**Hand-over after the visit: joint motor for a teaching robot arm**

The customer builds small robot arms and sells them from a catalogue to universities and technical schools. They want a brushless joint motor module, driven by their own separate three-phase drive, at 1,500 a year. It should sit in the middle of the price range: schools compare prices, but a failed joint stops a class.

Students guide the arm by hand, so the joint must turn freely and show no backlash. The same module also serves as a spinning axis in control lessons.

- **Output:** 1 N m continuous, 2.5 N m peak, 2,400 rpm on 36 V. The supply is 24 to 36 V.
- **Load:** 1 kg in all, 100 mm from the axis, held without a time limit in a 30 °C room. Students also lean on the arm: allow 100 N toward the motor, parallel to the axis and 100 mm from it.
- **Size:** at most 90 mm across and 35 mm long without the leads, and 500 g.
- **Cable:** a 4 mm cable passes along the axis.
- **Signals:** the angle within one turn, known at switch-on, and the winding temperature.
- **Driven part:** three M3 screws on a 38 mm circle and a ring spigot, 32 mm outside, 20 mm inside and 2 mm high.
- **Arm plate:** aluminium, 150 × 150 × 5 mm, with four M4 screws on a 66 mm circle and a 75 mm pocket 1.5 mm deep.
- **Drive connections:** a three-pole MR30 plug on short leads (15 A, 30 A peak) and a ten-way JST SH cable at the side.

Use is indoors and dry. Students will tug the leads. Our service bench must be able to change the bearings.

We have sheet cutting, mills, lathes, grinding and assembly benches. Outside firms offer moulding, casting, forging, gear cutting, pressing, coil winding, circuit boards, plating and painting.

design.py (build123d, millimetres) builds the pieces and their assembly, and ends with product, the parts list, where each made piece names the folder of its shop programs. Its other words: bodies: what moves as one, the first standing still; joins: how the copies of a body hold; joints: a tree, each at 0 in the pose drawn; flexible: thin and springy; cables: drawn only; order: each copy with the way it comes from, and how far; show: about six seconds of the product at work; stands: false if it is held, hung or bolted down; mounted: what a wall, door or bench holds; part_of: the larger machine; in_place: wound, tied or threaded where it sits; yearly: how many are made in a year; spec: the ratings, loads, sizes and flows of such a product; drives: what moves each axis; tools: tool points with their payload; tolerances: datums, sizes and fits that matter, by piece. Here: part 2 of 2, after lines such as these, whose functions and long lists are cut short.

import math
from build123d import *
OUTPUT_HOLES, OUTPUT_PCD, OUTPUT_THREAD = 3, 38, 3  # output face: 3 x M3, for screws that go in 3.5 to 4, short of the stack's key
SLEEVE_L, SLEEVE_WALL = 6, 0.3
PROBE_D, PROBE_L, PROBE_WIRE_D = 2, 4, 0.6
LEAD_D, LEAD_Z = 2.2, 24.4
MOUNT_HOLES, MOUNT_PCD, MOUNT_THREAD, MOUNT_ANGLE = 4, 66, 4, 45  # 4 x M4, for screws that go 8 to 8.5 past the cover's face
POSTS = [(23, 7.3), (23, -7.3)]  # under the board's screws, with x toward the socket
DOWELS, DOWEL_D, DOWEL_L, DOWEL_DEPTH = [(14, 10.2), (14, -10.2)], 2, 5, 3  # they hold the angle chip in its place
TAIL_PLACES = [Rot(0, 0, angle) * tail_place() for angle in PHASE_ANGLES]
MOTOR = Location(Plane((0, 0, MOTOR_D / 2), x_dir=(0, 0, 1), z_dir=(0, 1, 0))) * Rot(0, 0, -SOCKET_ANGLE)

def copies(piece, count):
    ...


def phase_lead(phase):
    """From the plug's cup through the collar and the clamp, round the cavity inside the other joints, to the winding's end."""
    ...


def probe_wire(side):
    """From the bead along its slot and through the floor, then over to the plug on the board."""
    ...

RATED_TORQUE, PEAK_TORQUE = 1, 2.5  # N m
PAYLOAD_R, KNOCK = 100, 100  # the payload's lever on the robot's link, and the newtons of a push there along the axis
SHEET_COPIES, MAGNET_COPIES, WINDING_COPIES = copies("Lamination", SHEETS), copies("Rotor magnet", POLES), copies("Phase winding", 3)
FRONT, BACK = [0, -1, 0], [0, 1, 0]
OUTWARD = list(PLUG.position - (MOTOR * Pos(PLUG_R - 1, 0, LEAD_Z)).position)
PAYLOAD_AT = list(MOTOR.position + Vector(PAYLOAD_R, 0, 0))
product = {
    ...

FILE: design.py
    # 72 turns a phase link 4.2 mWb: 0.087 N m for each ampere of crest current, which is what one contact carries at standstill.
    # Rated torque takes 11.5 A and peak torque 29 A; 2,400 rpm on 36 V, 1,900 on 24 V.
    # A phase has 0.064 ohm, so rated torque costs 13 W cold and 17 W hot. It is continuous on an aluminium link that cools like a plate
    # of 150 x 150 x 5, with the winding 42 K over the air; with no link the rise is 90 to 100 K. The drive cuts back from 120 C.
    "drives": [{"joint": "output", "by": ["Lamination-14", "Rotor magnet-1"], "rated": RATED_TORQUE, "peak": PEAK_TORQUE, "speed": 14400, "brake": False}],
    # The payload is all that the output carries, the robot's link included, with its centre of mass level with the axis
    "tools": [{"on": "Rotor bell-1", "at": PAYLOAD_AT, "payload_kg": 1}],
    # Motor rail: 24 to 36 V, 11.5 A rated and 29 A peak at the crest, from the robot's three-phase drive through the MR30 plug and three leads to the star winding.
    # Signal rail: 5 V, 20 mA, from the same drive through the side socket to the 3.3 V regulator and the angle chip; two wires and a plug reach the thermistor.
    # The angle (SPI and A, B, Z) and the winding's temperature return by that socket; the fuse, the current limit and the stop circuit are the drive's.
    "cables": [*[{"d": LEAD_D, "finish": f"{colour} plastic", "through": phase_lead(phase)}
                 for phase, colour in enumerate(["#0f6b25", "#b4b414", "#f04a14"])],
               *[{"d": PROBE_WIRE_D, "finish": "black plastic", "through": probe_wire(side)} for side in (-1, 1)]],
    "order": [
        {"put": ["Housing-1"]},
        {"put": copies("Board dowel", len(DOWELS)), "from": BACK, "travel": 10},
        {"group": "stator", "steps": [
            {"put": [SHEET_COPIES[-1]]},
            *[{"put": [sheet], "from": FRONT, "travel": 10} for sheet in SHEET_COPIES[-2::-1]],
            {"put": ["Core insulation-1"], "in_place": "poured"},
            *[{"put": [wire], "in_place": "wound"} for wire in WINDING_COPIES],
            {"put": ["Thermistor-1"], "from": BACK, "travel": 15},
            {"put": ["Star link-1"], "from": BACK, "travel": 15}]},  # soldered before the stator is varnished and baked
        {"put": ["@stator"], "from": FRONT, "travel": 30},  # the thermistor's plug goes ahead through its hole in the floor
        {"put": ["Bearing outer ring-1", "Bearing inner ring-1"], "from": FRONT, "travel": 25},
        {"group": "bell", "steps": [
            {"put": ["Rotor bell-1"]},
            {"put": ["Flux ring-1"], "from": BACK, "travel": 25},
            {"put": MAGNET_COPIES, "from": BACK, "travel": 25},
            {"put": ["Hollow shaft-1"], "from": FRONT, "travel": 35},
            {"put": ["Encoder magnet-1"], "from": BACK, "travel": 12}]},
        {"put": ["@bell"], "from": FRONT, "travel": 35},  # in a guide, against the magnets' pull
        {"put": ["Bearing spacer-1"], "from": BACK, "travel": 25},
        {"put": ["Wave washer-1"], "from": BACK, "travel": 20},
        {"put": ["Bearing outer ring-2", "Bearing inner ring-2"], "from": BACK, "travel": 20},
        {"put": ["Bearing nut-1"], "from": BACK, "travel": 12},  # 8 N m, by a socket with four pins, before the compound sets
        {"put": ["Lead collar-1"], "from": OUTWARD, "travel": 10},
        *[{"put": [tube], "path": [list((MOTOR * tail * Pos(SLEEVE_L / 2 + 0.5, 0, 0)).position - (MOTOR * tail).position), [0, 10, 0]]}
          for tube, tail in zip(copies("Joint sleeve", 3), TAIL_PLACES)],
        {"put": ["Lead clamp-1"], "from": BACK, "travel": 10},
        {"put": copies("Clamp screw", 2), "from": BACK, "travel": 12},
        {"group": "board", "steps": [
            {"put": ["Encoder board-1"]},
            {"put": ["Signal socket-1"], "from": FRONT, "travel": 10},
            {"put": ["Thermistor socket-1"], "from": BACK, "travel": 10}]},
        {"put": ["@board"], "from": BACK, "travel": 15},
        {"put": copies("Board screw", len(POSTS)), "from": BACK, "travel": 10},
        {"put": ["Thermistor plug-1"], "from": BACK, "travel": 10},
        {"put": ["Rear cover-1"], "from": BACK, "travel": 10},
        {"put": copies("Cover screw", MOUNT_HOLES), "from": BACK, "travel": 12},
        # The contacts are soldered first, then the cover slides up the leads and snaps on
        {"put": ["Plug body-1", "Plug cover-1", *copies("Plug contact", 3)], "from": OUTWARD, "travel": 20},
        # At the final test the angle chip's side-shaft trim (BCT 153, on its radial axis) and the electrical zero are burnt in,
        # and one turn against a reference encoder gives the error table that the drive subtracts.
    ],
    "show": [{"move": {"output": 90}, "seconds": 1.2}, {"move": {"output": -60}, "seconds": 1.5},
             {"move": {"output": 720}, "seconds": 3.3, "steady": True}],
    "spec": {"grams": 425,
             "volts": 36,
             "loads": [{"joint": "output", "newton_metres": PEAK_TORQUE}, {"on": "Rotor bell-1", "newtons": KNOCK, "way": BACK, "at": PAYLOAD_AT}],
             "mates": [["Rotor bell-1", f"PCD {OUTPUT_PCD}"], ["Housing-1", f"PCD {MOUNT_PCD}"]]},
}
